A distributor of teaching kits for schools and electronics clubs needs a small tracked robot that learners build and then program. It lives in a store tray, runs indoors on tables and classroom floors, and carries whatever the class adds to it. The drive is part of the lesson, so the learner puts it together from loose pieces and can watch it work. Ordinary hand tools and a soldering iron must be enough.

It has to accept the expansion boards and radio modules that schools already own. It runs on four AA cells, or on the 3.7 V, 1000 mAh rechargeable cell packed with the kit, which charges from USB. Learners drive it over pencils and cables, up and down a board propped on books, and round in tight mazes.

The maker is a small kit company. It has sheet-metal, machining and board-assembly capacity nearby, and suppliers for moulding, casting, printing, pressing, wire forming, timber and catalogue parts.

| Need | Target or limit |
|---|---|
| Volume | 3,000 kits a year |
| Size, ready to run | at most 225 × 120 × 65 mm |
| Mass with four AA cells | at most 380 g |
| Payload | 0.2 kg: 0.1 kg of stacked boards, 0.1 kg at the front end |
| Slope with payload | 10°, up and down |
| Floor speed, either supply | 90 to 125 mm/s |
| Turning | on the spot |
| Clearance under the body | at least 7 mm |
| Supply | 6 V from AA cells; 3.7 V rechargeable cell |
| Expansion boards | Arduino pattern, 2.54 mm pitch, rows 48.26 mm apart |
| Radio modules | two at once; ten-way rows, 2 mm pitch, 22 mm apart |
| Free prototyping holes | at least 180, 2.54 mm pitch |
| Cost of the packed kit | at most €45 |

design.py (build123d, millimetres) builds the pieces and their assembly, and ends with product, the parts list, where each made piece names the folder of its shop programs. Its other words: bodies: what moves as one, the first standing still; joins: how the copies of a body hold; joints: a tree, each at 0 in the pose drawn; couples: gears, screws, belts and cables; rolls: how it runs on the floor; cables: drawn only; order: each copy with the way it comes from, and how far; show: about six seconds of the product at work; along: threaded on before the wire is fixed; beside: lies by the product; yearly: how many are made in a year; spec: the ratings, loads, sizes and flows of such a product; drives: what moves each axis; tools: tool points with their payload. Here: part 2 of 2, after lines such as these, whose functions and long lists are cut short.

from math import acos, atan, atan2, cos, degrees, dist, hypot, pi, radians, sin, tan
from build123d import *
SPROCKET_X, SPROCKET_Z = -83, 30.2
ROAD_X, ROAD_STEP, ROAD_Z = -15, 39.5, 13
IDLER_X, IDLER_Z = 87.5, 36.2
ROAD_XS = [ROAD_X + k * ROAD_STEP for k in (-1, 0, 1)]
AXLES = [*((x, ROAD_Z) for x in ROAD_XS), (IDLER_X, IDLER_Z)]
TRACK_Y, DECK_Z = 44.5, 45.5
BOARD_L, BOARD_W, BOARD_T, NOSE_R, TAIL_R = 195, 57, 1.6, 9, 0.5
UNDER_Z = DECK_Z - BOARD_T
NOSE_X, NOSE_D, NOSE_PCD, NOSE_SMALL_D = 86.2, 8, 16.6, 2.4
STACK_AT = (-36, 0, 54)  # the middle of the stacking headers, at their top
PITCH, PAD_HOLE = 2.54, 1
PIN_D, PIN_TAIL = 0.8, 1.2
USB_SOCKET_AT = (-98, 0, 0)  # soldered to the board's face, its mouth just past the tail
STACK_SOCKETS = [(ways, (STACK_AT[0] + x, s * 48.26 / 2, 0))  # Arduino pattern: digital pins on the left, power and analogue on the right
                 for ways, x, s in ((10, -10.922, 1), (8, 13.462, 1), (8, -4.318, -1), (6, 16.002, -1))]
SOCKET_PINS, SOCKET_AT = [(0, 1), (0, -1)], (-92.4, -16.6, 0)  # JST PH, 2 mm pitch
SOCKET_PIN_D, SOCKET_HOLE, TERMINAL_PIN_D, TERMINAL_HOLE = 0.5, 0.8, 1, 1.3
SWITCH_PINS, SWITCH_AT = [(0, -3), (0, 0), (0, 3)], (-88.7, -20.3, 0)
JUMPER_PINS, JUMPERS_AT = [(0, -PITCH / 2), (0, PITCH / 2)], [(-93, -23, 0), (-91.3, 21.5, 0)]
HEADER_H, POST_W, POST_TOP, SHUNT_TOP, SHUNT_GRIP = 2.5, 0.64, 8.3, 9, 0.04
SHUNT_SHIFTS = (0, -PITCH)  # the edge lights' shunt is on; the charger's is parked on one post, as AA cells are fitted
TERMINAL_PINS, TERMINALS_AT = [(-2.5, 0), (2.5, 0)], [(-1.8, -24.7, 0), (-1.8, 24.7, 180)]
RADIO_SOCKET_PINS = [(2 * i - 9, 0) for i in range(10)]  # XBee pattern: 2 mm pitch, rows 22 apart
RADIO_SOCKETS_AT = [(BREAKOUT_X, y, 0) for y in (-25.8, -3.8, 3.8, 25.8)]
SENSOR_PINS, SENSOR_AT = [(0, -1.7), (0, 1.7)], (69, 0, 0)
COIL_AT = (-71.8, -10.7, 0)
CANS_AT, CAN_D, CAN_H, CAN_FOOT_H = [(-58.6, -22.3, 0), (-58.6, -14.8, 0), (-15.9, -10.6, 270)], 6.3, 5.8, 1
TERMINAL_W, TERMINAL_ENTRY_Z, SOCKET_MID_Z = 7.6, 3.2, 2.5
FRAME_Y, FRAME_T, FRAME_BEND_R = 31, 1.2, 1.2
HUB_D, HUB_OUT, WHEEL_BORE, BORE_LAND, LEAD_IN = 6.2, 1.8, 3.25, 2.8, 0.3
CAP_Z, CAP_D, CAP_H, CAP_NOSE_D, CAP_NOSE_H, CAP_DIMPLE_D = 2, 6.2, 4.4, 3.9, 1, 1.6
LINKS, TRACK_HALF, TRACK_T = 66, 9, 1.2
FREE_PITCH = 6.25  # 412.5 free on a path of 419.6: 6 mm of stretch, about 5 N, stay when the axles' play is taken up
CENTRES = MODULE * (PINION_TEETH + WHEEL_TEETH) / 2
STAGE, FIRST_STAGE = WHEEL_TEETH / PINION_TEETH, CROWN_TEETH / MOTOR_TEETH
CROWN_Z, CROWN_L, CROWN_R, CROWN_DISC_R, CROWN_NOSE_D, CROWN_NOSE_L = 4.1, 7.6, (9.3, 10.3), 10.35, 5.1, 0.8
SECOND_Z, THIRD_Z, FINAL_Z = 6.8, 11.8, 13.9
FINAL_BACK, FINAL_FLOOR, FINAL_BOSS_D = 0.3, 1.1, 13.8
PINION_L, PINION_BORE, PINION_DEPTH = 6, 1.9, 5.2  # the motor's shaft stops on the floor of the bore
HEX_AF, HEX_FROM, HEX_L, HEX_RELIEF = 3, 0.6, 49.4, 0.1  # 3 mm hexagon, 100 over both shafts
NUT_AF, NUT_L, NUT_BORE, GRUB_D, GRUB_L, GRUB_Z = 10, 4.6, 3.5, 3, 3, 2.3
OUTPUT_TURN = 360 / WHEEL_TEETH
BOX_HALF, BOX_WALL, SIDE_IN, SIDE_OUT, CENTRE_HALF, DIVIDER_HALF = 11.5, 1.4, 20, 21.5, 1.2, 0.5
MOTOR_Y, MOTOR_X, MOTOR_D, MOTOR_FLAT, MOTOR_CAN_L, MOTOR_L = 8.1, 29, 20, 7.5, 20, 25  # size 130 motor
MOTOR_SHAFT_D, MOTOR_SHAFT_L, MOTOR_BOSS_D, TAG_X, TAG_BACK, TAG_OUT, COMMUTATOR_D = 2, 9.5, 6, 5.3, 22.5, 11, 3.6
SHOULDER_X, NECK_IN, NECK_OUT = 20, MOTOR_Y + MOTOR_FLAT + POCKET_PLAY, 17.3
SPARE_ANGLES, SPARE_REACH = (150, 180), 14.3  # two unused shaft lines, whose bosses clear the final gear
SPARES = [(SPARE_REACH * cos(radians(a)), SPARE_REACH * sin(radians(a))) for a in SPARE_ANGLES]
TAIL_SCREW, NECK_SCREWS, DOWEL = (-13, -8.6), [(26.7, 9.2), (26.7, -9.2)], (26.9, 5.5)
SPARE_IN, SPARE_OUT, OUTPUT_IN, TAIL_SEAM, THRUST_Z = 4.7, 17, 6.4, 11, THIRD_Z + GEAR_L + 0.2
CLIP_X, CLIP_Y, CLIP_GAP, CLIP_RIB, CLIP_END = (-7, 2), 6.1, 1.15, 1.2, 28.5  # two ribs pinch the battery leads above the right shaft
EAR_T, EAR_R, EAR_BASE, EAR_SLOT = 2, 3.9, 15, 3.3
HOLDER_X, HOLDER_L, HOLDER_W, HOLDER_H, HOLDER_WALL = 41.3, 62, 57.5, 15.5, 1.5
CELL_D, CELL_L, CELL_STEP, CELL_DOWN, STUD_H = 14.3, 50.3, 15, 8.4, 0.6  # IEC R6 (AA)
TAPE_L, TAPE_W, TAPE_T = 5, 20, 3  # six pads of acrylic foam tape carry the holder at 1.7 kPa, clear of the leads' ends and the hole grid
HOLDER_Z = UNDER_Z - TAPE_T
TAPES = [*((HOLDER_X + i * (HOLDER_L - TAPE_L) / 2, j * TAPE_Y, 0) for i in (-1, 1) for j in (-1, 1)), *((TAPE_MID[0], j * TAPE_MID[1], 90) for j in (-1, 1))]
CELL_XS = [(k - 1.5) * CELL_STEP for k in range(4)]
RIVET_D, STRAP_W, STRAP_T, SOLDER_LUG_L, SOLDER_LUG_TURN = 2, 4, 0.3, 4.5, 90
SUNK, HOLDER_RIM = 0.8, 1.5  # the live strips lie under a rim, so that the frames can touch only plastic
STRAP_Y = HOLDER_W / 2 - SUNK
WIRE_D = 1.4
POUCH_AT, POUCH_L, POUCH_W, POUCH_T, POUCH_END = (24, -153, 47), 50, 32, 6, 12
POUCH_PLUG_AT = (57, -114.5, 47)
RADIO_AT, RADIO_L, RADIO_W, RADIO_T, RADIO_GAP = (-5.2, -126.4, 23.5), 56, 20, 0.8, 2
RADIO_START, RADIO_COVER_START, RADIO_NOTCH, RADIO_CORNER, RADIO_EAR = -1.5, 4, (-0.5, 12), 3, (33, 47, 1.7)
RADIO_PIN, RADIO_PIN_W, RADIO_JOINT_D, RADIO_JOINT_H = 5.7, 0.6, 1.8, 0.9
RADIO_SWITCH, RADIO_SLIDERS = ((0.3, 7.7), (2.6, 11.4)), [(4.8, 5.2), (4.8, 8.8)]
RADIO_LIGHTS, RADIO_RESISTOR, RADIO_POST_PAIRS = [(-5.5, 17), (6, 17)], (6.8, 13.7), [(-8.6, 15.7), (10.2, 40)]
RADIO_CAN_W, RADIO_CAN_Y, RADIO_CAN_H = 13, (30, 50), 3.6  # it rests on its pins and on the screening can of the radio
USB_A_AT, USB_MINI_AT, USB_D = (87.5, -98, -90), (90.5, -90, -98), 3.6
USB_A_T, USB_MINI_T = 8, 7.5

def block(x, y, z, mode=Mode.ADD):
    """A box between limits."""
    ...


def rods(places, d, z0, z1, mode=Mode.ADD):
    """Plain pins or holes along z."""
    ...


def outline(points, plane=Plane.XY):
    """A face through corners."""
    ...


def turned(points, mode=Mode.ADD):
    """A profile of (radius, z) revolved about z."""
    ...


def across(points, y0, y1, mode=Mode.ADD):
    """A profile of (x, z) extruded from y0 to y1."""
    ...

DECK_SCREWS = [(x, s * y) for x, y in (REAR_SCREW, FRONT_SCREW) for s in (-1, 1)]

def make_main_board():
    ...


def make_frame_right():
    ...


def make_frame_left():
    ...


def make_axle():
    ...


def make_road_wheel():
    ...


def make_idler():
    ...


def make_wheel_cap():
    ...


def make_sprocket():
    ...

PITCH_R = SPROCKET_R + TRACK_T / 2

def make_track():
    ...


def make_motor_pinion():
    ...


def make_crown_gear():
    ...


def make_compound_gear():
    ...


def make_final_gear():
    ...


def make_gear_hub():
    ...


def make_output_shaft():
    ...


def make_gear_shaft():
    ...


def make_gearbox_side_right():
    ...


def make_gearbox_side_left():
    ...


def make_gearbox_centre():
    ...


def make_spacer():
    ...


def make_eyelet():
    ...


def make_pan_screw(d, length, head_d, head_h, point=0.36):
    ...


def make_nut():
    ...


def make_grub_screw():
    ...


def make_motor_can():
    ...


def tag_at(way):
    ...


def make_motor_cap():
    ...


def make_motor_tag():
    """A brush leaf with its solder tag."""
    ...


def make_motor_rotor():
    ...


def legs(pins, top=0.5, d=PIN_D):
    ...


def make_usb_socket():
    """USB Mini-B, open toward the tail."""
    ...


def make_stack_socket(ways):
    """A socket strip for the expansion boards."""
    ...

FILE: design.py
def make_battery_socket():
    with BuildPart() as socket:
        block((-5.1, 1), (-2.95, 2.95), (0, 4.9))
        block((-5.1, -0.6), (-2.35, 2.35), (0.6, 4.3), Mode.SUBTRACT)
        block((-5.1, -2), (-0.6, 0.6), (4, 5), Mode.SUBTRACT)  # keyway
        legs(SOCKET_PINS, d=SOCKET_PIN_D)
    return socket.part


def make_battery_plug():
    with BuildPart() as plug:
        block((-5.1, -0.6), (-2.37, 2.37), (0.6, 4.3))
        block((-5.1, -2.2), (-0.5, 0.5), (4.3, 4.8))  # key
        block((-7.4, -5.1), (-2.9, 2.9), (0.3, 4.7))
    return plug.part


def make_power_switch():
    with BuildPart() as switch:
        block((-2.2, 2.2), (-5.8, 5.8), (0, 5.5))
        block((-1.6, 1.6), (-3.6, 3.6), (4, 5.5), Mode.SUBTRACT)
        for way in (-1, 1):
            block((-1.2, 1.2), (way * 5.5, way * 5.8), (0, 4.6), Mode.SUBTRACT)  # between the cover's folded sides
        legs(SWITCH_PINS)
    return switch.part


SWITCH_THROW = 3.9


def make_switch_knob():
    with BuildPart() as knob:
        block((-1.5, 1.5), (-3.6, 3.5 - SWITCH_THROW), (4, 10))
        chamfer(knob.edges().group_by(Axis.Z)[-1], LEAD_IN)
    return knob.part


def make_jumper():
    with BuildPart() as header:
        block((-1.25, 1.25), (-PITCH, PITCH), (0, HEADER_H))
        chamfer(header.edges().filter_by(Axis.Z), LEAD_IN)
        with Locations(*[(x, y, POST_TOP) for x, y in JUMPER_PINS]):
            Box(POST_W, POST_W, POST_TOP + BOARD_T + PIN_TAIL, align=(Align.CENTER, Align.CENTER, Align.MAX))
    return header.part


def make_jumper_shunt():
    with BuildPart() as shunt:
        block((-1.25, 1.25), (-2.5, 2.5), (HEADER_H, SHUNT_TOP))
        for way in (-1, 1):
            block((way * 0.95, way * 1.25), (-2.5, 2.5), (SHUNT_TOP - 1.6, SHUNT_TOP - 0.7), Mode.SUBTRACT)  # finger grip
        block((-0.6, 0.6), (-1.8, 1.8), (SHUNT_TOP - 1, SHUNT_TOP), Mode.SUBTRACT)
        with Locations(*JUMPER_PINS):
            Box(POST_W - SHUNT_GRIP, POST_W, 2 * SHUNT_TOP, mode=Mode.SUBTRACT)
    return shunt.part


def make_motor_terminal():
    half = TERMINAL_W / 2
    with BuildPart() as terminal:
        extrude(outline([(-half, 0), (half, 0), (half, 6.8), (half - 1.4, 10), (1 - half, 10), (-half, 6.8)], Plane.YZ), 5, both=True)
        rods(TERMINAL_PINS, 3.6, 7, 10, Mode.SUBTRACT)
        rods(TERMINAL_PINS, 2.4, 6, 7, Mode.SUBTRACT)
        for x, y in TERMINAL_PINS:
            block((x - 1.6, x + 1.6), (-half, 1.6), (1.2, 6), Mode.SUBTRACT)
            block((x - 0.6, x + 0.6), (2.1, half), (7.6, 10), Mode.SUBTRACT)  # notch for a test probe
        rods(TERMINAL_PINS, 2.4, 0, 1.2, Mode.SUBTRACT)
        block((-5, -4.6), (1.9, 2.9), (0, 6.4), Mode.SUBTRACT)  # groove and rib that link such blocks in a row
        block((5, 5.4), (1.9, 2.9), (0, 6.4))
    return terminal.part


def make_terminal_clamp():
    with BuildPart() as clamp:
        block((-1.6, 1.6), (0.4 - TERMINAL_W / 2, 1.6), (1.2, 6))
        block((-1.2, 1.2), (-TERMINAL_W, 0), (TERMINAL_ENTRY_Z - WIRE_D / 2, TERMINAL_ENTRY_Z + WIRE_D / 2), Mode.SUBTRACT)
        rods([(0, 0)], 2.4, 0, 1.2)
        legs([(0, 0)], d=TERMINAL_PIN_D)
        rods([(0, 0)], 3.4, 7, 8.6)
        rods([(0, 0)], 2.4, 6, 7)
        block((-2, 2), (-0.3, 0.3), (8, 9), Mode.SUBTRACT)
    return clamp.part


def make_radio_socket():
    with BuildPart() as socket:
        block((-10.2, 10.2), (-1.1, 1.1), (0, 4.3))
        with Locations(*[(x, y, 4.3) for x, y in RADIO_SOCKET_PINS]):
            Box(0.9, 0.9, 6, mode=Mode.SUBTRACT)
        legs(RADIO_SOCKET_PINS)
    return socket.part


def make_light_sensor():
    with BuildPart() as sensor:
        with BuildSketch(Plane.XY.offset(1.2)):
            Circle(2.55)
            Rectangle(4.3, 6, mode=Mode.INTERSECT)
        extrude(amount=1.8)
        legs(SENSOR_PINS, 1.2)
    return sensor.part


def make_boost_coil():
    with BuildPart() as coil:
        turned([(0, 0), (4.8, 0), (4.8, 1.1), (2.2, 1.1), (2.2, 3.9), (5, 3.9), (5, 5), (0, 5)])
    return coil.part


def make_coil_winding():
    with BuildPart() as winding:
        turned([(2.2, 1.1), (3.9, 1.1), (4.2, 1.6), (4.2, 3.4), (3.9, 3.9), (2.2, 3.9)])
    return winding.part


def make_capacitor_can():
    with BuildPart() as can:
        rods([(0, 0)], CAN_D, CAN_FOOT_H, CAN_H)
        fillet(can.edges().group_by(Axis.Z)[-1], 0.4)
        with Locations((0, 0, CAN_FOOT_H + 1)):
            Torus(CAN_D / 2 + 0.1, 0.4, mode=Mode.SUBTRACT)
    return can.part


def make_capacitor_foot():
    with BuildPart() as foot:
        half = CAN_D / 2 + 0.15
        block((-half, half), (-half, half), (0, CAN_FOOT_H))
        chamfer(foot.edges().filter_by(Axis.Z).group_by(Axis.X)[0], 1)
    return foot.part


# ---- Supply: the holder hangs open side down, z = 0 is its back
def make_battery_holder():
    inner = HOLDER_W / 2 - HOLDER_WALL
    with BuildPart() as holder:
        block((-HOLDER_L / 2, HOLDER_L / 2), (-HOLDER_W / 2, HOLDER_W / 2), (-HOLDER_H, 0))
        fillet(holder.edges().filter_by(Axis.Z), 1)
        with Locations(*[Location((x, 0, -CELL_DOWN), (90, 0, 0)) for x in CELL_XS]):
            Cylinder(CELL_D / 2 + 0.2, 2 * inner, mode=Mode.SUBTRACT)
            Cylinder(RIVET_D / 2, HOLDER_W, mode=Mode.SUBTRACT)
        block((CELL_XS[0] - CELL_D / 2 + 0.4, CELL_XS[-1] + CELL_D / 2 - 0.4), (-inner, inner), (-HOLDER_H, -CELL_DOWN - 2.6), Mode.SUBTRACT)
        for way in (-1, 1):
            block((HOLDER_RIM - HOLDER_L / 2, HOLDER_L / 2 - HOLDER_RIM), (way * STRAP_Y, way * HOLDER_W), (HOLDER_RIM - HOLDER_H, -HOLDER_RIM), Mode.SUBTRACT)
    return holder.part


def rivet(z, way):
    """A shank through the holder's wall and the strip outside it, and its upset head."""
    head = z + way * (HOLDER_WALL - SUNK + STRAP_T)
    rods([(0, 0)], RIVET_D, z, head)
    rods([(0, 0)], RIVET_D + 1, head, head + way * STRAP_T)


def make_holder_spring():
    """The conical spring under a cell's minus end: 8 long when free, drawn as the cone that it fills when fitted"""
    with BuildPart() as spring:
        length = HOLDER_W - 2 * HOLDER_WALL - STUD_H - CELL_L
        turned([(0, 0), (4, 0), (2.6, length), (2, length), (3.2, 0.4), (0, 0.4)])
        rivet(0, -1)
    return spring.part


def make_holder_stud():
    with BuildPart() as stud:
        rods([(0, 0)], 5, 0, STUD_H)
        rivet(STUD_H, 1)
    return stud.part


def strip(length, rivets):
    """A strip of contact metal on the holder's wall, from the rivet at the origin along x."""
    with BuildPart() as metal:
        with BuildSketch():
            with Locations((length / 2, 0)):
                SlotCenterToCenter(length, STRAP_W)
        extrude(amount=STRAP_T)
        rods([(x, 0) for x in rivets], RIVET_D, 0, STRAP_T, Mode.SUBTRACT)
    return metal.part


def make_holder_strap():
    return strip(CELL_STEP, (0, CELL_STEP))


def make_holder_lug():
    return strip(SOLDER_LUG_L, (0,))


def make_aa_cell():
    with BuildPart() as cell:
        rods([(0, 0)], CELL_D, 0, CELL_L - 1.2)
        chamfer(cell.edges().filter_by(GeomType.CIRCLE), 0.4)
        rods([(0, 0)], 5.1, CELL_L - 1.2, CELL_L)
    return cell.part


def make_foam_tape():
    with BuildPart() as tape:
        block((-TAPE_L / 2, TAPE_L / 2), (-TAPE_W / 2, TAPE_W / 2), (0, TAPE_T))
    return tape.part


# ---- The rest of the kit
def make_pouch_cell():
    with BuildPart() as pouch:
        block((-POUCH_L / 2, POUCH_L / 2 - POUCH_END), (-POUCH_W / 2, POUCH_W / 2), (0, POUCH_T))
        fillet(pouch.edges().filter_by(Axis.X), 2)
        for way in (-1, 1):
            block((-POUCH_L / 2, POUCH_L / 2), (way * (POUCH_W / 2 - 0.9), way * (POUCH_W / 2 - 0.6)), (POUCH_T / 3, POUCH_T), Mode.SUBTRACT)  # the foil's folded seams
    return pouch.part


def make_pouch_end():
    """The protection board under its wrap of tape."""
    with BuildPart() as end:
        block((POUCH_L / 2 - POUCH_END, POUCH_L / 2), (-POUCH_W / 2, POUCH_W / 2), (0, POUCH_T + 0.2))
        fillet(end.edges().filter_by(Axis.X), 2)
        chamfer(end.edges().group_by(Axis.X)[-1], 1)
        across([(POUCH_L / 2 - 3.5, POUCH_T + 0.3), (POUCH_L / 2 - 2, POUCH_T - 1.5), (POUCH_L / 2, POUCH_T - 1.5), (POUCH_L / 2, POUCH_T + 0.3)], -POUCH_W, POUCH_W, Mode.SUBTRACT)
    return end.part


# Radio module: two stacked boards, +y from the pin row, z = 0 under the lower one
RADIO_PINS = [((k - 3) * PITCH, 0) for k in range(7)]
RADIO_POSTS = [(x, y + way * PITCH / 2) for x, y in RADIO_POST_PAIRS for way in (-1, 1)]
RADIO_COVER_Z, RADIO_TOP = RADIO_T + RADIO_GAP, 2 * RADIO_T + RADIO_GAP


def radio_outline(near):
    """A board's corners from those at its near end on: an ear on the right, and the far left corner cut off."""
    half, end, (y0, y1, reach) = RADIO_W / 2, RADIO_START + RADIO_L, RADIO_EAR
    return [*near, (half, y0), (half + reach, y0 + 2 * reach), (half + reach, y1 - 2 * reach), (half, y1), (half, end), (RADIO_CORNER - half, end), (-half, end - RADIO_CORNER)]


def square_pins(places, z0, z1, mode=Mode.ADD):
    with Locations(*[(x, y, (z0 + z1) / 2) for x, y in places]):
        Box(RADIO_PIN_W, RADIO_PIN_W, z1 - z0, mode=mode)


def solder_joint(z):
    r = RADIO_JOINT_D / 2
    turned([(0, z), (r, z), (0.8 * r, z + RADIO_JOINT_H / 2), (0.4 * r, z + RADIO_JOINT_H), (0, z + RADIO_JOINT_H)])


def make_radio_module():
    half = RADIO_W / 2
    with BuildPart() as radio:
        extrude(outline(radio_outline([(-half, RADIO_START), (half, RADIO_START)])), RADIO_T, dir=(0, 0, 1))
        for x, y in RADIO_POST_PAIRS:
            block((x - PITCH / 2, x + PITCH / 2), (y - PITCH, y + PITCH), (RADIO_T, RADIO_COVER_Z))  # spacers between the boards
        block((1 - half, -4), (RADIO_COVER_START, RADIO_COVER_START + 2.8), (RADIO_T, RADIO_COVER_Z - 0.3))  # supply capacitor
        for x, y in RADIO_SLIDERS:
            block((RADIO_SWITCH[0][1], half - 0.6), (y - 0.7, y + 0.7), (RADIO_T, RADIO_T + 0.5))  # the switch's soldered legs
        square_pins(RADIO_PINS + RADIO_POSTS, 0, RADIO_COVER_Z, Mode.SUBTRACT)
    return radio.part


def make_radio_cover():
    half, (x, y) = RADIO_W / 2, RADIO_NOTCH
    with BuildPart() as cover:
        extrude(outline(radio_outline([(-half, RADIO_COVER_START), (x, RADIO_COVER_START), (x, y), (half, y)]), Plane.XY.offset(RADIO_COVER_Z)), RADIO_T, dir=(0, 0, 1))
        fillet(cover.edges().filter_by(Axis.Z), 0.6)
        with Locations((*RADIO_RESISTOR, RADIO_TOP)):
            Box(1.6, 0.8, 0.5, align=(Align.CENTER, Align.CENTER, Align.MIN))
        square_pins(RADIO_POSTS, RADIO_COVER_Z, RADIO_TOP, Mode.SUBTRACT)
    return cover.part


def make_radio_header():
    with BuildPart() as header:
        with BuildSketch():
            with Locations(*RADIO_PINS):
                Rectangle(PITCH, HEADER_H - 2 * LEAD_IN)
                Rectangle(PITCH - 2 * LEAD_IN, HEADER_H)
        extrude(amount=-HEADER_H)
        square_pins(RADIO_PINS, -HEADER_H, 0, Mode.SUBTRACT)
    return header.part


def make_radio_switch():
    with BuildPart() as switch:
        block(*RADIO_SWITCH, (RADIO_T, RADIO_TOP))
        for x, y in RADIO_SLIDERS:
            block((x - 2.4, x + 0.8), (y - 0.7, y + 0.7), (RADIO_TOP - 0.5, RADIO_TOP), Mode.SUBTRACT)
    return switch.part


def make_radio_slider():
    with BuildPart() as slider:
        block((-0.8, 0.8), (-0.7, 0.7), (-0.5, 0.6))
        chamfer(slider.edges().group_by(Axis.Z)[-1].filter_by(Axis.Y), LEAD_IN)
    return slider.part


def make_radio_light():
    with BuildPart() as light:
        block((-1.6, 1.6), (-0.8, 0.8), (0, 0.4))
        block((-1, 1), (-0.8, 0.8), (0.4, 1))
    return light.part


def make_radio_can():
    with BuildPart() as can:
        block((-RADIO_CAN_W / 2, RADIO_CAN_W / 2), RADIO_CAN_Y, (-RADIO_CAN_H, 0))
        fillet(can.edges().filter_by(Axis.Z), 1)
    return can.part


def make_radio_post():
    with BuildPart() as post:
        square_pins([(0, 0)], 0, RADIO_TOP)
        solder_joint(RADIO_TOP)
    return post.part


def make_radio_pin():
    with BuildPart() as pin:
        square_pins([(0, 0)], -RADIO_PIN, RADIO_T)
        chamfer(pin.edges().group_by(Axis.Z)[0], RADIO_PIN_W / 4)
        solder_joint(RADIO_T)
    return pin.part


def plug_grip(length, width, thick):
    """A moulded plug body behind x = 0, with a ribbed strain relief."""
    with BuildPart() as grip:
        extrude(outline([(0, -width / 2), (0, width / 2), (5 - length, width / 2), (-length, thick / 2), (-length, -thick / 2), (5 - length, -width / 2)]), thick, dir=(0, 0, 1))
        fillet(grip.edges().filter_by(Plane.XY), 1)
        with Locations(Location((-length - 4, 0, thick / 2), (0, 90, 0))):
            Cylinder(USB_D / 2 + 0.5, 8)
        with Locations(*[Location((-length - x, 0, thick / 2), (0, 90, 0)) for x in (1.5, 4, 6.5)]):
            Cylinder(USB_D / 2 + 1.1, 1.4)
        block((7 - length, -3), (2.5 - width / 2, width / 2 - 2.5), (thick - 0.3, thick), Mode.SUBTRACT)
        for x in (4.2, 5.6):
            block((x - length, x + 0.7 - length), (3 - width / 2, width / 2 - 3), (thick - 0.3, thick), Mode.SUBTRACT)  # thumb ribs
    return grip.part


USB_A_L, USB_MINI_L = 22, 18


def make_usb_a_grip():
    return plug_grip(USB_A_L, 15, USB_A_T)


def make_usb_mini_grip():
    return plug_grip(USB_MINI_L, 11, USB_MINI_T)


def make_usb_a_shell():  # USB type A plug, 12 x 4.5
    mid = USB_A_T / 2
    with BuildPart() as shell:
        block((0, 12), (-6, 6), (mid - 2.25, mid + 2.25))
        block((3, 12), (-5.7, 5.7), (mid - 0.1, mid + 1.95), Mode.SUBTRACT)
        for y in (-3, 3):
            block((5, 7), (y - 1.2, y + 1.2), (mid, mid + 3), Mode.SUBTRACT)
    return shell.part


def make_usb_mini_shell():  # USB Mini-B plug, 6.8 x 3
    with BuildPart() as shell:
        for inset, x, mode in ((0, 0, Mode.ADD), (0.35, 2, Mode.SUBTRACT)):
            w, n, h = 3.4 - inset, 2.8 - inset, 1.5 - inset
            extrude(outline([(-w, h), (-w, 0), (-n, -0.6), (-n, -h), (n, -h), (n, -0.6), (w, 0), (w, h)], Plane((x, 0, USB_MINI_T / 2), (0, 1, 0), (1, 0, 0))), 7 - x, dir=(1, 0, 0), mode=mode)
        block((3.5, 5.8), (-0.5, 0.5), (USB_MINI_T / 2, USB_MINI_T), Mode.SUBTRACT)  # latch window
    return shell.part


# ---- Places
SIDES = (-1, 1)  # right, left


def out(side, x, z, y, turn=0):
    """A piece on a cross axis, y from the middle, its own z pointing outward."""
    return Location((x, side * y, z)) * Rot(90, 0, 0) * Rot(0, 90 + side * 90, 0) * Rot(0, 0, -side * turn)


def in_box(side, at, y, turn=0):
    return out(side, SPROCKET_X + at[0], SPROCKET_Z + at[1], y, turn)


def motor_at(side):
    return Location(Plane((SPROCKET_X + MOTOR_X, side * MOTOR_Y, SPROCKET_Z), (0, 0, side), (-1, 0, 0)))


def stood(place, z=DECK_Z):
    return Location((place[0], place[1], z), (0, 0, place[2]))


GEARBOX = Location((SPROCKET_X, 0, SPROCKET_Z), (90, 0, 0))
OUTPUT, LAYSHAFT, FLIP = (0, 0), (CENTRES, 0), Rot(180, 0, 0)
CELL_SIDES = list(zip(CELL_XS, SIDES[::-1] * 2))  # where each cell has its plus end
SOLDER_LUGS = [out(-1, HOLDER_X + x, HOLDER_Z - CELL_DOWN, STRAP_Y, SOLDER_LUG_TURN) for x in (CELL_XS[0], CELL_XS[-1])]
RADIO_TILT = atan((RADIO_PIN - RADIO_CAN_H) / RADIO_CAN_Y[1])
RADIO_PLACE = stood(RADIO_AT, RADIO_PIN * cos(RADIO_TILT)) * Rot(-degrees(RADIO_TILT), 0, 0)
POUCH_PLUG_PLACE = stood(POUCH_PLUG_AT, -0.3) * Pos(7.4, 0, 0)

if __name__ == "__main__":
    axle, road_wheel, idler, cap, sprocket, track = make_axle(), make_road_wheel(), make_idler(), make_wheel_cap(), make_sprocket(), make_track()
    pinion, crown, compound, final, hub, shaft = make_motor_pinion(), make_crown_gear(), make_compound_gear(), make_final_gear(), make_gear_hub(), make_output_shaft()
    eyelet, spacer, can, motor_cap, rotor = make_eyelet(), make_spacer(), make_motor_can(), make_motor_cap(), make_motor_rotor()
    rear_screw, front_screw, nut, housing_screw, grub = make_pan_screw(3, 8, 5.6, 2.4), make_pan_screw(3, 10, 5.6, 2.4), make_nut(), make_pan_screw(2.2, 16, 4.2, 1.8, 1.76), make_grub_screw()
    terminal, clamp, jumper, radio_socket, plug = make_motor_terminal(), make_terminal_clamp(), make_jumper(), make_radio_socket(), make_battery_plug()
    cell, spring, stud, radio_pin = make_aa_cell(), make_holder_spring(), make_holder_stud(), make_radio_pin()
    strap, lug, motor_tag = make_holder_strap(), make_holder_lug(), make_motor_tag()
    capacitor_can, capacitor_foot, shunt, middle_socket = make_capacitor_can(), make_capacitor_foot(), make_jumper_shunt(), make_stack_socket(8)
    radio_post, radio_slider, radio_light, tape = make_radio_post(), make_radio_slider(), make_radio_light(), make_foam_tape()
    cell_wall = HOLDER_W / 2 - HOLDER_WALL
    assembly = Compound(children=[
        Location((0, 0, UNDER_Z)) * make_main_board(),  # Main board-1
        Location() * make_frame_right(),  # Frame right-1
        Location() * make_frame_left(),  # Frame left-1
        *[Location((x, y, UNDER_Z - FRAME_T - EAR_T)) * FLIP * rear_screw for x, y in DECK_SCREWS[:2]],  # Rear screw
        *[Location((x, y, UNDER_Z - FRAME_T)) * FLIP * front_screw for x, y in DECK_SCREWS[2:]],  # Front screw
        *[Location((x, y, DECK_Z)) * nut for x, y in DECK_SCREWS],  # Nut
        *[out(-1, x, z, 0) * axle for x, z in AXLES],  # Axle
        *[out(s, x, ROAD_Z, TRACK_Y) * road_wheel for s in SIDES for x in ROAD_XS],  # Road wheel
        *[out(s, IDLER_X, IDLER_Z, TRACK_Y) * idler for s in SIDES],  # Idler
        *[out(s, x, z, TRACK_Y + CAP_Z) * cap for s in SIDES for x, z in AXLES],  # Wheel cap
        *[in_box(s, OUTPUT, TRACK_Y, OUTPUT_TURN) * sprocket for s in SIDES],  # Sprocket
        *[Location((0, s * TRACK_Y, 0), (90, 0, 0)) * track for s in SIDES],  # Track
        GEARBOX * make_gearbox_centre(),  # Gearbox centre-1
        GEARBOX * make_gearbox_side_right(),  # Gearbox side right-1
        GEARBOX * make_gearbox_side_left(),  # Gearbox side left-1
        *[in_box(s, at, y) * housing_screw for s in SIDES for at, y in ((TAIL_SCREW, SIDE_OUT), *((p, NECK_OUT) for p in NECK_SCREWS))],  # Housing screw
        *[in_box(s, at, y) * FLIP * eyelet for s in SIDES for at, y in ((OUTPUT, OUTPUT_IN), *((p, SPARE_IN) for p in SPARES))],  # Eyelet
        *[in_box(s, at, y) * eyelet for s in SIDES for at, y in ((OUTPUT, SIDE_IN), *((p, SPARE_OUT) for p in SPARES))],  # Eyelet
        *[in_box(s, at, (SPARE_IN + SPARE_OUT) / 2, a) * spacer for s in SIDES for at, a in zip(SPARES, SPARE_ANGLES)],  # Spacer
        in_box(-1, LAYSHAFT, 0) * make_gear_shaft(),  # Gear shaft-1
        *[in_box(s, LAYSHAFT, CROWN_Z) * crown for s in SIDES],  # Crown gear
        *[in_box(s, at, y) * compound for s in SIDES for at, y in ((OUTPUT, SECOND_Z), (LAYSHAFT, THIRD_Z))],  # Compound gear
        *[in_box(s, OUTPUT, FINAL_Z, OUTPUT_TURN) * final for s in SIDES],  # Final gear
        *[in_box(s, OUTPUT, FINAL_Z + FINAL_FLOOR, OUTPUT_TURN) * hub for s in SIDES],  # Gear hub
        *[in_box(s, OUTPUT, FINAL_Z + FINAL_FLOOR, OUTPUT_TURN) * Location((0, HEX_AF / 2 + GRUB_L, GRUB_Z), (-90, 0, 0)) * grub for s in SIDES],  # Grub screw
        *[in_box(s, OUTPUT, HEX_FROM, OUTPUT_TURN) * shaft for s in SIDES],  # Output shaft
        *[motor_at(s) * can for s in SIDES],  # Motor can
        *[motor_at(s) * motor_cap for s in SIDES],  # Motor cap
        *[motor_at(s) * tag_at(way) * motor_tag for s in SIDES for way in SIDES],  # Motor tag
        *[motor_at(s) * rotor for s in SIDES],  # Motor rotor
        *[motor_at(s) * Pos(0, 0, MOTOR_SHAFT_L - PINION_DEPTH) * pinion for s in SIDES],  # Motor pinion
        stood(USB_SOCKET_AT) * make_usb_socket(),  # USB socket-1
        stood(SOCKET_AT) * make_battery_socket(),  # Battery socket-1
        stood(SOCKET_AT) * plug,  # Battery plug-1
        stood(SWITCH_AT) * make_power_switch(),  # Power switch-1
        stood(SWITCH_AT) * make_switch_knob(),  # Switch knob-1
        *[stood(at) * jumper for at in JUMPERS_AT],  # Jumper
        *[stood(at) * Pos(0, shift) * shunt for at, shift in zip(JUMPERS_AT, SHUNT_SHIFTS)],  # Jumper shunt
        *[stood(at) * terminal for at in TERMINALS_AT],  # Motor terminal
        *[stood(at) * Pos(*pin) * clamp for at in TERMINALS_AT for pin in TERMINAL_PINS],  # Terminal clamp
        *[stood(at) * radio_socket for at in RADIO_SOCKETS_AT],  # Radio socket
        stood(STACK_SOCKETS[0][1]) * make_stack_socket(10),  # Long socket-1
        *[stood(at) * middle_socket for ways, at in STACK_SOCKETS[1:3]],  # Middle socket
        stood(STACK_SOCKETS[3][1]) * make_stack_socket(6),  # Short socket-1
        stood(SENSOR_AT) * make_light_sensor(),  # Light sensor-1
        stood(COIL_AT) * make_boost_coil(),  # Boost coil-1
        stood(COIL_AT) * make_coil_winding(),  # Coil winding-1
        *[stood(at) * capacitor_can for at in CANS_AT],  # Capacitor can
        *[stood(at) * capacitor_foot for at in CANS_AT],  # Capacitor foot
        *[stood(at, HOLDER_Z) * tape for at in TAPES],  # Foam tape
        Location((HOLDER_X, 0, HOLDER_Z)) * make_battery_holder(),  # Battery holder-1
        *[out(s, HOLDER_X + x, HOLDER_Z - CELL_DOWN, -cell_wall) * spring for x, s in CELL_SIDES],  # Holder spring
        *[out(s, HOLDER_X + x, HOLDER_Z - CELL_DOWN, cell_wall - STUD_H) * stud for x, s in CELL_SIDES],  # Holder stud

        *[out(s, HOLDER_X + x, HOLDER_Z - CELL_DOWN, STRAP_Y, 90 + 90 * s) * strap for x, s in CELL_SIDES[:3]],  # Holder strap
        *[place * lug for place in SOLDER_LUGS],  # Holder lug
        *[out(s, HOLDER_X + x, HOLDER_Z - CELL_DOWN, cell_wall - STUD_H - CELL_L) * cell for x, s in CELL_SIDES],  # AA cell
        stood(POUCH_AT, 0) * make_pouch_cell(),  # Pouch cell-1
        stood(POUCH_AT, 0) * make_pouch_end(),  # Pouch end-1
        POUCH_PLUG_PLACE * plug,  # Pouch plug-1
        RADIO_PLACE * make_radio_module(),  # Radio module-1
        RADIO_PLACE * make_radio_cover(),  # Radio cover-1
        RADIO_PLACE * make_radio_header(),  # Radio header-1
        RADIO_PLACE * make_radio_switch(),  # Radio switch-1
        RADIO_PLACE * make_radio_can(),  # Radio can-1
        *[RADIO_PLACE * Pos(*at, RADIO_TOP) * radio_slider for at in RADIO_SLIDERS],  # Radio slider
        *[RADIO_PLACE * Pos(*at, RADIO_TOP) * radio_light for at in RADIO_LIGHTS],  # Radio light
        *[RADIO_PLACE * Pos(*at) * radio_post for at in RADIO_POSTS],  # Radio post
        *[RADIO_PLACE * Pos(*pin) * radio_pin for pin in RADIO_PINS],  # Radio pin
        stood(USB_A_AT, 0) * make_usb_a_grip(),  # USB A grip-1
        stood(USB_A_AT, 0) * make_usb_a_shell(),  # USB A shell-1
        stood(USB_MINI_AT, USB_A_T) * make_usb_mini_grip(),  # USB mini grip-1
        stood(USB_MINI_AT, USB_A_T) * make_usb_mini_shell(),  # USB mini shell-1
    ])


# ---- Product
def copies(name, *numbers):
    return [f"{name}-{n}" for n in numbers]


def cable(d, finish, points, first=None, last=None):
    """A lead through points on the chassis; first and last are the ways in which it leaves and arrives."""
    points = [Vector(p) for p in points]
    ways = [(b - p).normalized() + (p - a).normalized() for a, p, b in zip(points, points[1:], points[2:])]
    ways = [Vector(first or points[1] - points[0]), *ways, Vector(last or points[-1] - points[-2])]
    return {"d": d, "finish": finish, "through": [["chassis", list(p), list(w.normalized())] for p, w in zip(points, ways)]}


def spot(place, x, y, z):
    return tuple((place * Pos(x, y, z)).position)


def heading(place, way):
    return tuple(place.x_axis.direction * way)


def motor_leads(s):
    tag_x, tag_y, entry_z = SPROCKET_X + MOTOR_X + TAG_BACK, MOTOR_Y + TAG_OUT, DECK_Z + TERMINAL_ENTRY_Z
    rear, front = (TERMINALS_AT[0][0] + x for x, y in TERMINAL_PINS)
    inside = TERMINALS_AT[1][1]
    ways = [[(tag_x, tag_y, SPROCKET_Z + TAG_X), (-30.5, 25.5, 36.5), (-27, 31, 41.5), (-21, 32.4, 47), (-14, 32.8, entry_z), (-8.6, 32.8, entry_z), (rear, 28.5, entry_z), (rear, inside, entry_z)],
            [(tag_x, tag_y, SPROCKET_Z - TAG_X), (-30.5, 25, 26), (-26, 30.5, 33), (-19, 32, 41), (-11, 32.6, 45.6), (-3.6, 32.8, 47.4), (front, 28.5, entry_z), (front, inside, entry_z)]]
    return [cable(WIRE_D, "black plastic", [(x, s * y, z) for x, y, z in way], (0, s, 0), (0, -s, 0)) for way in ways]


def supply_leads():
    plug_x, plug_y, plug_z = SOCKET_AT[0] - 7.4, SOCKET_AT[1], DECK_Z + SOCKET_MID_Z
    minus, plus = (spot(place, SOLDER_LUG_L, 0, STRAP_T) for place in SOLDER_LUGS)
    red_clip, black_clip = ([(SPROCKET_X + x, -y, SPROCKET_Z + CLIP_Y) for x in (CLIP_X[1] + 3, CLIP_X[1], CLIP_X[0], CLIP_X[0] - 3)]
                            for y in (CLIP_END - 2 * WIRE_D, CLIP_END - WIRE_D))
    red = [plus, (60.5, -31.5, 41.5), (55.5, -32.6, 45), (49, -32.6, 46.2), (41, -32.6, 45), (29, -32.6, 40.4), (14, -32, 36), (0, -27, 35), (-18, -24.5, 32), (-40, -24.5, 31),
           (-62, -25, 33.5), *red_clip, (-99, -25.5, 37), (-103.8, -21.5, 41.5), (-103.8, plug_y + 0.4, 46.2), (plug_x, plug_y + 1, plug_z)]
    black = [minus, (15, -31.5, 36), (7, -31, 30), (-3, -24, 23.8), (-17, -24, 19.2), (-30, -26, 20.5), (-44, -26.5, 24),
             (-62, -26.8, 32), *black_clip, (-99.3, -27, 37.2), (-104.3, -23.3, 42), (-104, plug_y - 1.6, 46.5), (plug_x, plug_y - 1, plug_z)]
    return [cable(WIRE_D, f"{colour} plastic", way, (-0.5, -1, rise), (1, 0, 0)) for colour, way, rise in (("red", red, 0.8), ("black", black, 0))]


def pouch_leads():
    place, leads = stood(POUCH_AT, 0), []
    for colour, e in (("red", 1), ("black", -1)):
        loop = [(40, 2 + e, 2), (51 - e, 7, 2), (55 - e, 15, 3), (50, 21 - e, 4), (39, 23 - e, 5), (31 + e, 17, 5), (30 + e, 9, 5), (37, 3 + e, 4.5)]
        way = [spot(place, POUCH_L / 2, e, POUCH_T / 2), *(spot(place, *p) for p in loop), spot(POUCH_PLUG_PLACE, -7.4, e, SOCKET_MID_Z)]
        leads.append(cable(WIRE_D, f"{colour} plastic", way, heading(place, 1), heading(place, 1)))
    return leads


def usb_lead():
    a, mini = stood(USB_A_AT, 0), stood(USB_MINI_AT, USB_A_T)
    hank = [(96, -45, 2), (94.5, -21, 2), (90.5, -1, 2), (94, 14, 2), (106, 22.5, 2), (119, 21, 2), (126, 9, 2), (125, -7, 2), (113, -27, 2), (108, -42, 2), (111, -63, 2),
            (113, -84, 2), (111, -98, 2), (103, -103, 2), (97, -95, 2), (99, -71, 3), (101, -44, 5), (100, -24, 6), (94.5, 0, 6.5), (97.5, 13, 6.5), (109, 17, 6.5), (119, 11, 6), (122, -3, 6),
            (117, -21, 6), (110, -35, 6), (108.5, -52, 6), (110, -74, 6), (111, -89, 6), (106, -95, 6.5), (102, -87, 8), (102.5, -58, 9), (106, -37, 9.6), (114, -24, 10), (119.5, -7, 12),
            (120, 9, 14), (111, 19, 15), (98, 15, 15), (92.5, -2, 14), (98, -21, 12), (101, -38, 11)]
    way = [spot(a, -USB_A_L - 8, 0, USB_A_T / 2), *hank, spot(mini, -USB_MINI_L - 8, 0, USB_MINI_T / 2)]
    tie = [(93.6, -41, 0.8), (94.2, -40.5, 5.5), (97.5, -40, 12), (102, -39.5, 14.2), (107.5, -39, 12), (112, -38.5, 7), (112.6, -38.5, 0.8)]
    return [cable(USB_D, "black rubber", way, heading(a, -1), heading(mini, 1)), cable(WIRE_D, "black plastic", tie)]


def hinge(name, at, axis=(0, 1, 0)):
    return {"name": name, "type": "hinge", "on": "chassis", "moves": name, "at": list(at), "axis": list(axis)}


def driven(run, seconds):
    turn = degrees(run / PITCH_R)
    return {"move": {"roll": run, "right sprocket": turn, "left sprocket": turn}, "seconds": seconds}


def put(names, way, travel):
    return {"put": names, "from": list(way), "travel": travel}


UP, DOWN = (0, 0, 1), (0, 0, -1)
WHEEL_NAMES = ("rear wheel", "middle wheel", "front wheel")
bodies, joints, couples, drives, joins, gearbox_steps, running_steps = {"chassis": ["Main board-1"]}, [], [], [], [], [], []
for n, s, hand in ((1, -1, "right"), (2, 1, "left")):
    outward, inward = (0, s, 0), (0, -s, 0)
    second, third = copies("Compound gear", 2 * n - 1, 2 * n)
    wheels = dict(zip(WHEEL_NAMES, copies("Road wheel", 3 * n - 2, 3 * n - 1, 3 * n)), idler=f"Idler-{n}")
    caps, housing = copies("Wheel cap", *range(4 * n - 3, 4 * n + 1)), f"Gearbox side {hand}-1"
    inner, outer, spacers = copies("Eyelet", *range(3 * n - 2, 3 * n + 1)), copies("Eyelet", *range(3 * n + 4, 3 * n + 7)), copies("Spacer", 2 * n - 1, 2 * n)
    bodies |= {f"{hand} sprocket": [f"{p}-{n}" for p in ("Sprocket", "Output shaft", "Gear hub", "Grub screw", "Final gear")],
               f"{hand} third gear": [third], f"{hand} second gear": [second], f"{hand} crown": [f"Crown gear-{n}"],
               f"{hand} rotor": [f"Motor rotor-{n}", f"Motor pinion-{n}"], **{f"{hand} {name}": [copy] for name, copy in wheels.items()}}
    joints += [hinge(f"{hand} {name}", (SPROCKET_X + x, s * y, SPROCKET_Z))
               for name, x, y in (("sprocket", 0, SIDE_IN), ("third gear", CENTRES, THIRD_Z), ("second gear", 0, SECOND_Z), ("crown", CENTRES, CROWN_Z))]
    joints += [hinge(f"{hand} rotor", (SPROCKET_X + MOTOR_X, s * MOTOR_Y, SPROCKET_Z), (1, 0, 0))]
    joints += [hinge(f"{hand} {name}", (x, s * TRACK_Y, z)) for name, (x, z) in zip(wheels, AXLES)]
    couples += [{"follows": f"{hand} third gear", "drive": f"{hand} sprocket", "ratio": -STAGE, "between": [third, f"Final gear-{n}"]},
                {"follows": f"{hand} second gear", "drive": f"{hand} third gear", "ratio": -STAGE, "between": [second, third]},
                {"follows": f"{hand} crown", "drive": f"{hand} second gear", "ratio": -STAGE, "between": [f"Crown gear-{n}", second]},
                {"follows": f"{hand} rotor", "drive": f"{hand} crown", "ratio": s * FIRST_STAGE, "between": [f"Motor pinion-{n}", f"Crown gear-{n}"]},
                *({"follows": f"{hand} {name}", "drive": f"{hand} sprocket", "between": [copy, f"Sprocket-{n}"], "belt": f"Track-{n}"} for name, copy in wheels.items())]
    drives += [{"joint": f"{hand} sprocket", "by": [f"Motor can-{n}", f"Motor rotor-{n}"], "rated": 0.092, "peak": 0.39, "speed": 362, "brake": False}]
    joins += [[f"Sprocket-{n}", f"Output shaft-{n}", "press"], [f"Motor pinion-{n}", f"Motor rotor-{n}", "press"], [f"Motor cap-{n}", housing, "snap"],
              *([c, a, "press"] for c, a in zip(caps, copies("Axle", 1, 2, 3, 4))), *([e, "Gearbox centre-1", "press"] for e in inner), *([e, housing, "press"] for e in outer),
              *([p, e, "press"] for p, e in zip(spacers * 2, inner[1:] + outer[1:]))]
    gearbox_steps += [put(inner, outward, 10), put([f"Crown gear-{n}"], outward, 25), put([second], outward, 25), put([third], outward, 25),
                      {"group": f"{hand} output", "steps": [{"put": [f"Output shaft-{n}"]}, put([f"Gear hub-{n}"], inward, 25),
                                                           put([f"Grub screw-{n}"], (-sin(radians(OUTPUT_TURN)), 0, cos(radians(OUTPUT_TURN))), 8), put([f"Final gear-{n}"], inward, 20)]},
                      put([f"@{hand} output"], outward, 25), put(spacers, outward, 20),
                      {"group": f"{hand} side", "steps": [{"put": [housing]}, put(outer, inward, 20)]}, put([f"@{hand} side"], outward, 50),
                      put(copies("Housing screw", *range(3 * n - 2, 3 * n + 1)), outward, 25),
                      {"group": f"{hand} motor", "steps": [put([f"Motor can-{n}", f"Motor cap-{n}", f"Motor rotor-{n}", *copies("Motor tag", 2 * n - 1, 2 * n)], (1, 0, 0), 40), put([f"Motor pinion-{n}"], (-1, 0, 0), 10)]},
                      put([f"@{hand} motor"], (1, 0, 0), 40)]
    # The track's strips are laid round the wheels and hooked together there
    running_steps += [put(list(wheels.values()), outward, 25), put(caps, outward, 10), put([f"Sprocket-{n}"], outward, 25), {"put": [f"Track-{n}"], "in_place": "wound"}]

ON_DECK = [["USB socket-1"], ["Battery socket-1"], ["Power switch-1", "Switch knob-1"], *([f"Jumper-{n}", f"Jumper shunt-{n}"] for n in (1, 2)),
           ["Motor terminal-1", *copies("Terminal clamp", 1, 2)], ["Motor terminal-2", *copies("Terminal clamp", 3, 4)], copies("Radio socket", 1, 2, 3, 4), ["Long socket-1", *copies("Middle socket", 1, 2), "Short socket-1"], ["Light sensor-1"], ["Boost coil-1", "Coil winding-1"],
           *([f"Capacitor foot-{n}", f"Capacitor can-{n}"] for n in (1, 2, 3))]
HOLDER = ["Battery holder-1", *copies("Holder spring", 1, 2, 3, 4), *copies("Holder stud", 1, 2, 3, 4), *copies("Holder strap", 1, 2, 3), *copies("Holder lug", 1, 2)]
PADS = copies("Foam tape", *range(1, len(TAPES) + 1))
RADIO_PARTS = ["Radio module-1", "Radio cover-1", "Radio header-1", "Radio switch-1", "Radio can-1", *copies("Radio slider", 1, 2), *copies("Radio light", 1, 2),
               *copies("Radio post", 1, 2, 3, 4), *copies("Radio pin", *range(1, 8))]
KIT = [["Pouch cell-1", "Pouch end-1"], ["Pouch plug-1"], RADIO_PARTS, ["USB A grip-1", "USB A shell-1"], ["USB mini grip-1", "USB mini shell-1"]]
joins += [[c, "Main board-1", "solder"] for group in ON_DECK for c in group if c.rpartition("-")[0] not in ("Switch knob", "Jumper shunt", "Motor terminal", "Coil winding", "Capacitor can")]
joins += [["Battery plug-1", "Battery socket-1", "press"], *([f"Jumper shunt-{n}", f"Jumper-{n}", "press"] for n in (1, 2)), ["USB mini grip-1", "USB A grip-1", "rests"],
          *([c, face, "glue"] for c in PADS for face in ("Main board-1", "Battery holder-1")), *([c, "Battery holder-1", "snap"] for c in copies("AA cell", 1, 2, 3, 4))]

ORANGE, GREY, YELLOW, BLACK = "#ff7a08 plastic", "#3c3f40 plastic", "#e0b020 plastic", "black plastic"
MOTOR = "brushed DC motor size 130, 3 V 2.1 A stalled, 12300 rpm, knurled shaft"
AA_HOLDER, POUCH, RADIO, USB = "battery holder 4 x AA with leads", "lithium polymer cell 3.7 V 1000 mAh with protection", "Bluetooth serial module 5 V", "USB cable A to Mini-B"
SWITCH, TERMINAL, COIL = "slide switch SPDT 12 V 3 A", "screw terminal 2-way 5 mm 10 A", "drum inductor 33 uH 1.5 A"
CAPACITOR, JUMPER = "electrolytic capacitor 100 uF 16 V, 6.3 x 5.8", "pin header 2-way 2.54 mm with shunt"
TRACK = f"model track {2 * TRACK_HALF} wide, {LINKS} links of {FREE_PITCH} free pitch in hooked strips, elastomer 85 Shore A"


def made(folder, material, finish):
    return {"folder": folder, "material": material, "finish": finish}


def bought(name, material, finish, grams):
    return {"bought": name, "material": material, "finish": finish, "grams": grams}


product = {
    "name": "Tracked rover kit with Bluetooth module",
    "yearly": 3000,
    "pieces": {
        "Main board": made("main_board", "FR4", "#1c4488 plastic"),
        "Frame right": made("frame_right", "aluminium 5052-H32", "aluminium"),
        "Frame left": made("frame_left", "aluminium 5052-H32", "aluminium"),
        "Axle": made("axle", "free-cutting steel 11SMnPb30", "nickel"),
        "Road wheel": made("road_wheel", "ABS", ORANGE),
        "Idler": made("idler", "ABS", ORANGE),
        "Wheel cap": made("wheel_cap", "PP", ORANGE),
        "Sprocket": made("sprocket", "ABS", ORANGE),
        "Track": bought(TRACK, "TPU", "#2c2e31 rubber", 16),
        "Gearbox centre": made("gearbox_centre", "ABS", GREY),
        "Gearbox side right": made("gearbox_side_right", "ABS", GREY),
        "Gearbox side left": made("gearbox_side_left", "ABS", GREY),
        "Spacer": made("spacer", "ABS", GREY),
        "Gear shaft": made("gear_shaft", "free-cutting steel 11SMnPb30", "nickel"),
        "Output shaft": made("output_shaft", "free-cutting steel 11SMnPb30", "zinc steel"),
        "Gear hub": made("gear_hub", "brass C360", "brass"),
        "Crown gear": made("crown_gear", "acetal (POM)", YELLOW),
        "Compound gear": made("compound_gear", "acetal (POM)", YELLOW),
        "Final gear": made("final_gear", "acetal (POM)", YELLOW),
        "Motor pinion": made("motor_pinion", "PA6", "#9a5fc0 plastic"),
        # The M3 screws and the grub screws have a locking patch on the thread
        "Rear screw": {"bought": "ISO7045 M3x8"},
        "Front screw": {"bought": "ISO7045 M3x10"},
        "Nut": {"bought": "ISO4032 M3"},
        "Housing screw": {"bought": "TAPPING 2.2x16"},
        "Grub screw": {"bought": "ISO4026 M3x3"},
        "Eyelet": bought("brass eyelet 4 x 4, bore 3.5, flange 5.4", "brass", "brass", 0.13),
        "Motor can": bought(MOTOR, "steel", "zinc steel", 11),
        "Motor cap": bought(MOTOR, "PA6", "#1d3f9c plastic", 1),
        "Motor tag": bought(MOTOR, "brass", "brass", 0.08),
        "Motor rotor": bought(MOTOR, "steel", "steel", 6),
        "USB socket": bought("USB Mini-B socket, surface mount", "steel", "nickel", 0.7),
        "Battery socket": bought("JST PH socket 2-way, side entry", "PA6", "white plastic", 0.2),
        "Battery plug": bought("JST PH plug 2-way", "PA6", "white plastic", 0.2),
        "Power switch": bought(SWITCH, "steel", "nickel", 0.8),
        "Switch knob": bought(SWITCH, "PA6", BLACK, 0.1),
        "Jumper": bought(JUMPER, "PA6", BLACK, 0.1),
        "Jumper shunt": bought(JUMPER, "PA6", BLACK, 0.1),
        "Motor terminal": bought(TERMINAL, "PA6", "#1266d8 plastic", 0.8),
        "Terminal clamp": bought(TERMINAL, "brass", "nickel", 0.4),
        "Radio socket": bought("socket strip 10-way 2 mm", "PA6", BLACK, 0.4),
        "Long socket": bought("socket strip 10-way 2.54 mm", "PA6", BLACK, 0.9),
        "Middle socket": bought("socket strip 8-way 2.54 mm", "PA6", BLACK, 0.7),
        "Short socket": bought("socket strip 6-way 2.54 mm", "PA6", BLACK, 0.5),
        "Light sensor": bought("photoresistor GL5528", "ceramic", "#e6dcc4 plastic", 0.1),
        "Boost coil": bought(COIL, "ferrite", "dark grey plastic", 1),
        "Coil winding": bought(COIL, "copper", "copper", 0.7),
        "Capacitor can": bought(CAPACITOR, "aluminium foil", "aluminium", 0.25),
        "Capacitor foot": bought(CAPACITOR, "PA6", BLACK, 0.05),
        "Foam tape": bought("double-sided acrylic foam tape 5 x 20 x 3", "foam", "dark grey rubber", 0.2),
        "Battery holder": bought(AA_HOLDER, "ABS", BLACK, 12),
        "Holder spring": bought(AA_HOLDER, "spring steel", "nickel", 0.3),
        "Holder stud": bought(AA_HOLDER, "brass", "nickel", 0.1),
        "Holder strap": bought(AA_HOLDER, "brass", "nickel", 0.15),
        "Holder lug": bought(AA_HOLDER, "brass", "nickel", 0.07),
        "AA cell": {"bought": "CELL AA", "grams": 23},
        "Pouch cell": bought(POUCH, "aluminium foil", "#d9dce2 plastic", 18),
        "Pouch end": bought(POUCH, "polyimide", "#f0cc10 plastic", 2),
        "Pouch plug": bought("JST PH plug 2-way on the cell's leads", "PA6", "white plastic", 0.2),
        "Radio module": bought(RADIO, "FR4", "#1b2022 plastic", 1.9),
        "Radio cover": bought(RADIO, "FR4", "#1b2022 plastic", 1.4),
        "Radio header": bought(RADIO, "PA6", "#3a3d3a plastic", 0.1),
        "Radio switch": bought(RADIO, "PA6", "#3a3d3a plastic", 0.3),
        "Radio can": bought(RADIO, "steel", "tin", 1.2),
        "Radio slider": bought(RADIO, "PA6", "white plastic", 0.003),
        "Radio light": bought(RADIO, "epoxy", "white plastic", 0.006),
        "Radio post": bought(RADIO, "brass", "tin", 0.02),
        "Radio pin": bought(RADIO, "brass", "tin", 0.03),
        "USB A grip": bought(USB + ", A plug", "PVC", BLACK, 4),
        "USB A shell": bought(USB + ", A plug", "steel", "nickel", 2),
        "USB mini grip": bought(USB + ", Mini-B plug", "PVC", BLACK, 2.5),
        "USB mini shell": bought(USB + ", Mini-B plug", "steel", "nickel", 0.7),
    },
    "bodies": bodies,
    "joins": joins,
    "joints": joints,
    "couples": couples,
    "drives": drives,
    "rolls": {"along": [1, 0, 0], "wheels": []},
    "tools": [{"on": "Main board-1", "at": list(STACK_AT), "payload_kg": 0.1}, {"on": "Main board-1", "at": [NOSE_X, 0, DECK_Z], "payload_kg": 0.1}],
    "beside": [c for group in KIT for c in group],
    # Supply rails
    #   VBAT   4 x AA, 4.8 to 6 V, or the 3.7 V pouch cell, by red and black leads to the battery socket, the only way in
    #          for the motors' current. The socket's minus pin is joined directly to the board's ground
    #   VM     VBAT behind a resettable fuse that holds 1.5 A and the slide switch, which cuts both drives and the logic: two MOSFET bridges, 4 A each.
    #          A motor takes 0.3 A on the floor and 0.6 A at the rated torque. Stalled at full pulse on alkaline cells (1 ohm), one takes
    #          1.8 A and two 2.7 A, for the seconds until their own resettable fuses (0.6 A held, 1.2 A tripped) cut them off
    #   BOOST  5.5 V from VM through the boost converter: the L298P, which drives the upper MOSFETs' gates, and the 5 V regulator
    #   +5V    linear regulator from BOOST, 0.25 A: controller, gates, sensors, lights, encoder headers, expansion boards
    #   +3V3   regulator from +5V, 0.1 A: radio sockets, expansion boards;  VUSB  5 V, fused at 0.5 A: feeds the charger, and +5V through a diode
    #   CHARGE 4.2 V 0.25 A from VUSB to the pouch cell, through a shunt that is parked while AA cells are fitted
    #   The frames and the expansion strips' VIN pin are joined to no rail.
    # Right motor: bridge A (pins 5 and 7), right terminal, two black leads. Left motor: bridge B (pins 6 and 8), left terminal, two black leads.
    # Pins 5 and 6 pulse the bridges' enables, so a motor coasts between pulses; pins 7 and 8 set the directions.
    # Light and temperature sensors: on the board, inputs A6 and A7. Encoders (optional, not fitted): headers on A0 and A1. No brakes.
    "cables": [*motor_leads(-1), *motor_leads(1), *supply_leads(), *pouch_leads(), *usb_lead()],
    "order": [
        {"put": ["Gearbox centre-1"]}, put(["Gear shaft-1"], (0, -1, 0), 45), *gearbox_steps,
        {"group": "deck", "steps": [{"put": ["Main board-1"]}, *(put(group, UP, 15) for group in ON_DECK),
                                    put(PADS, DOWN, 10), put(HOLDER, DOWN, 20), put(copies("AA cell", 1, 2, 3, 4), DOWN, 20),
                                    put(["Frame right-1", "Frame left-1"], DOWN, 20), put(copies("Front screw", 1, 2), DOWN, 40), put(copies("Nut", 3, 4), UP, 12)]},
        put(["@deck"], UP, 40), put(copies("Rear screw", 1, 2), DOWN, 30), put(copies("Nut", 1, 2), UP, 12),
        put(copies("Axle", 1, 2, 3, 4), (0, -1, 0), 100), *running_steps,
        put(["Battery plug-1"], (-1, 0, 0), 10),
        *(put(group, UP, 20) for group in KIT),
    ],
    "show": [{"light": True, "seconds": 0.3}, driven(-250, 2.8), driven(0, 2.8)],
    # 252 g for the rover and 92 g for four alkaline AA cells
    "spec": {"grams": 344, "volts": 6},
}
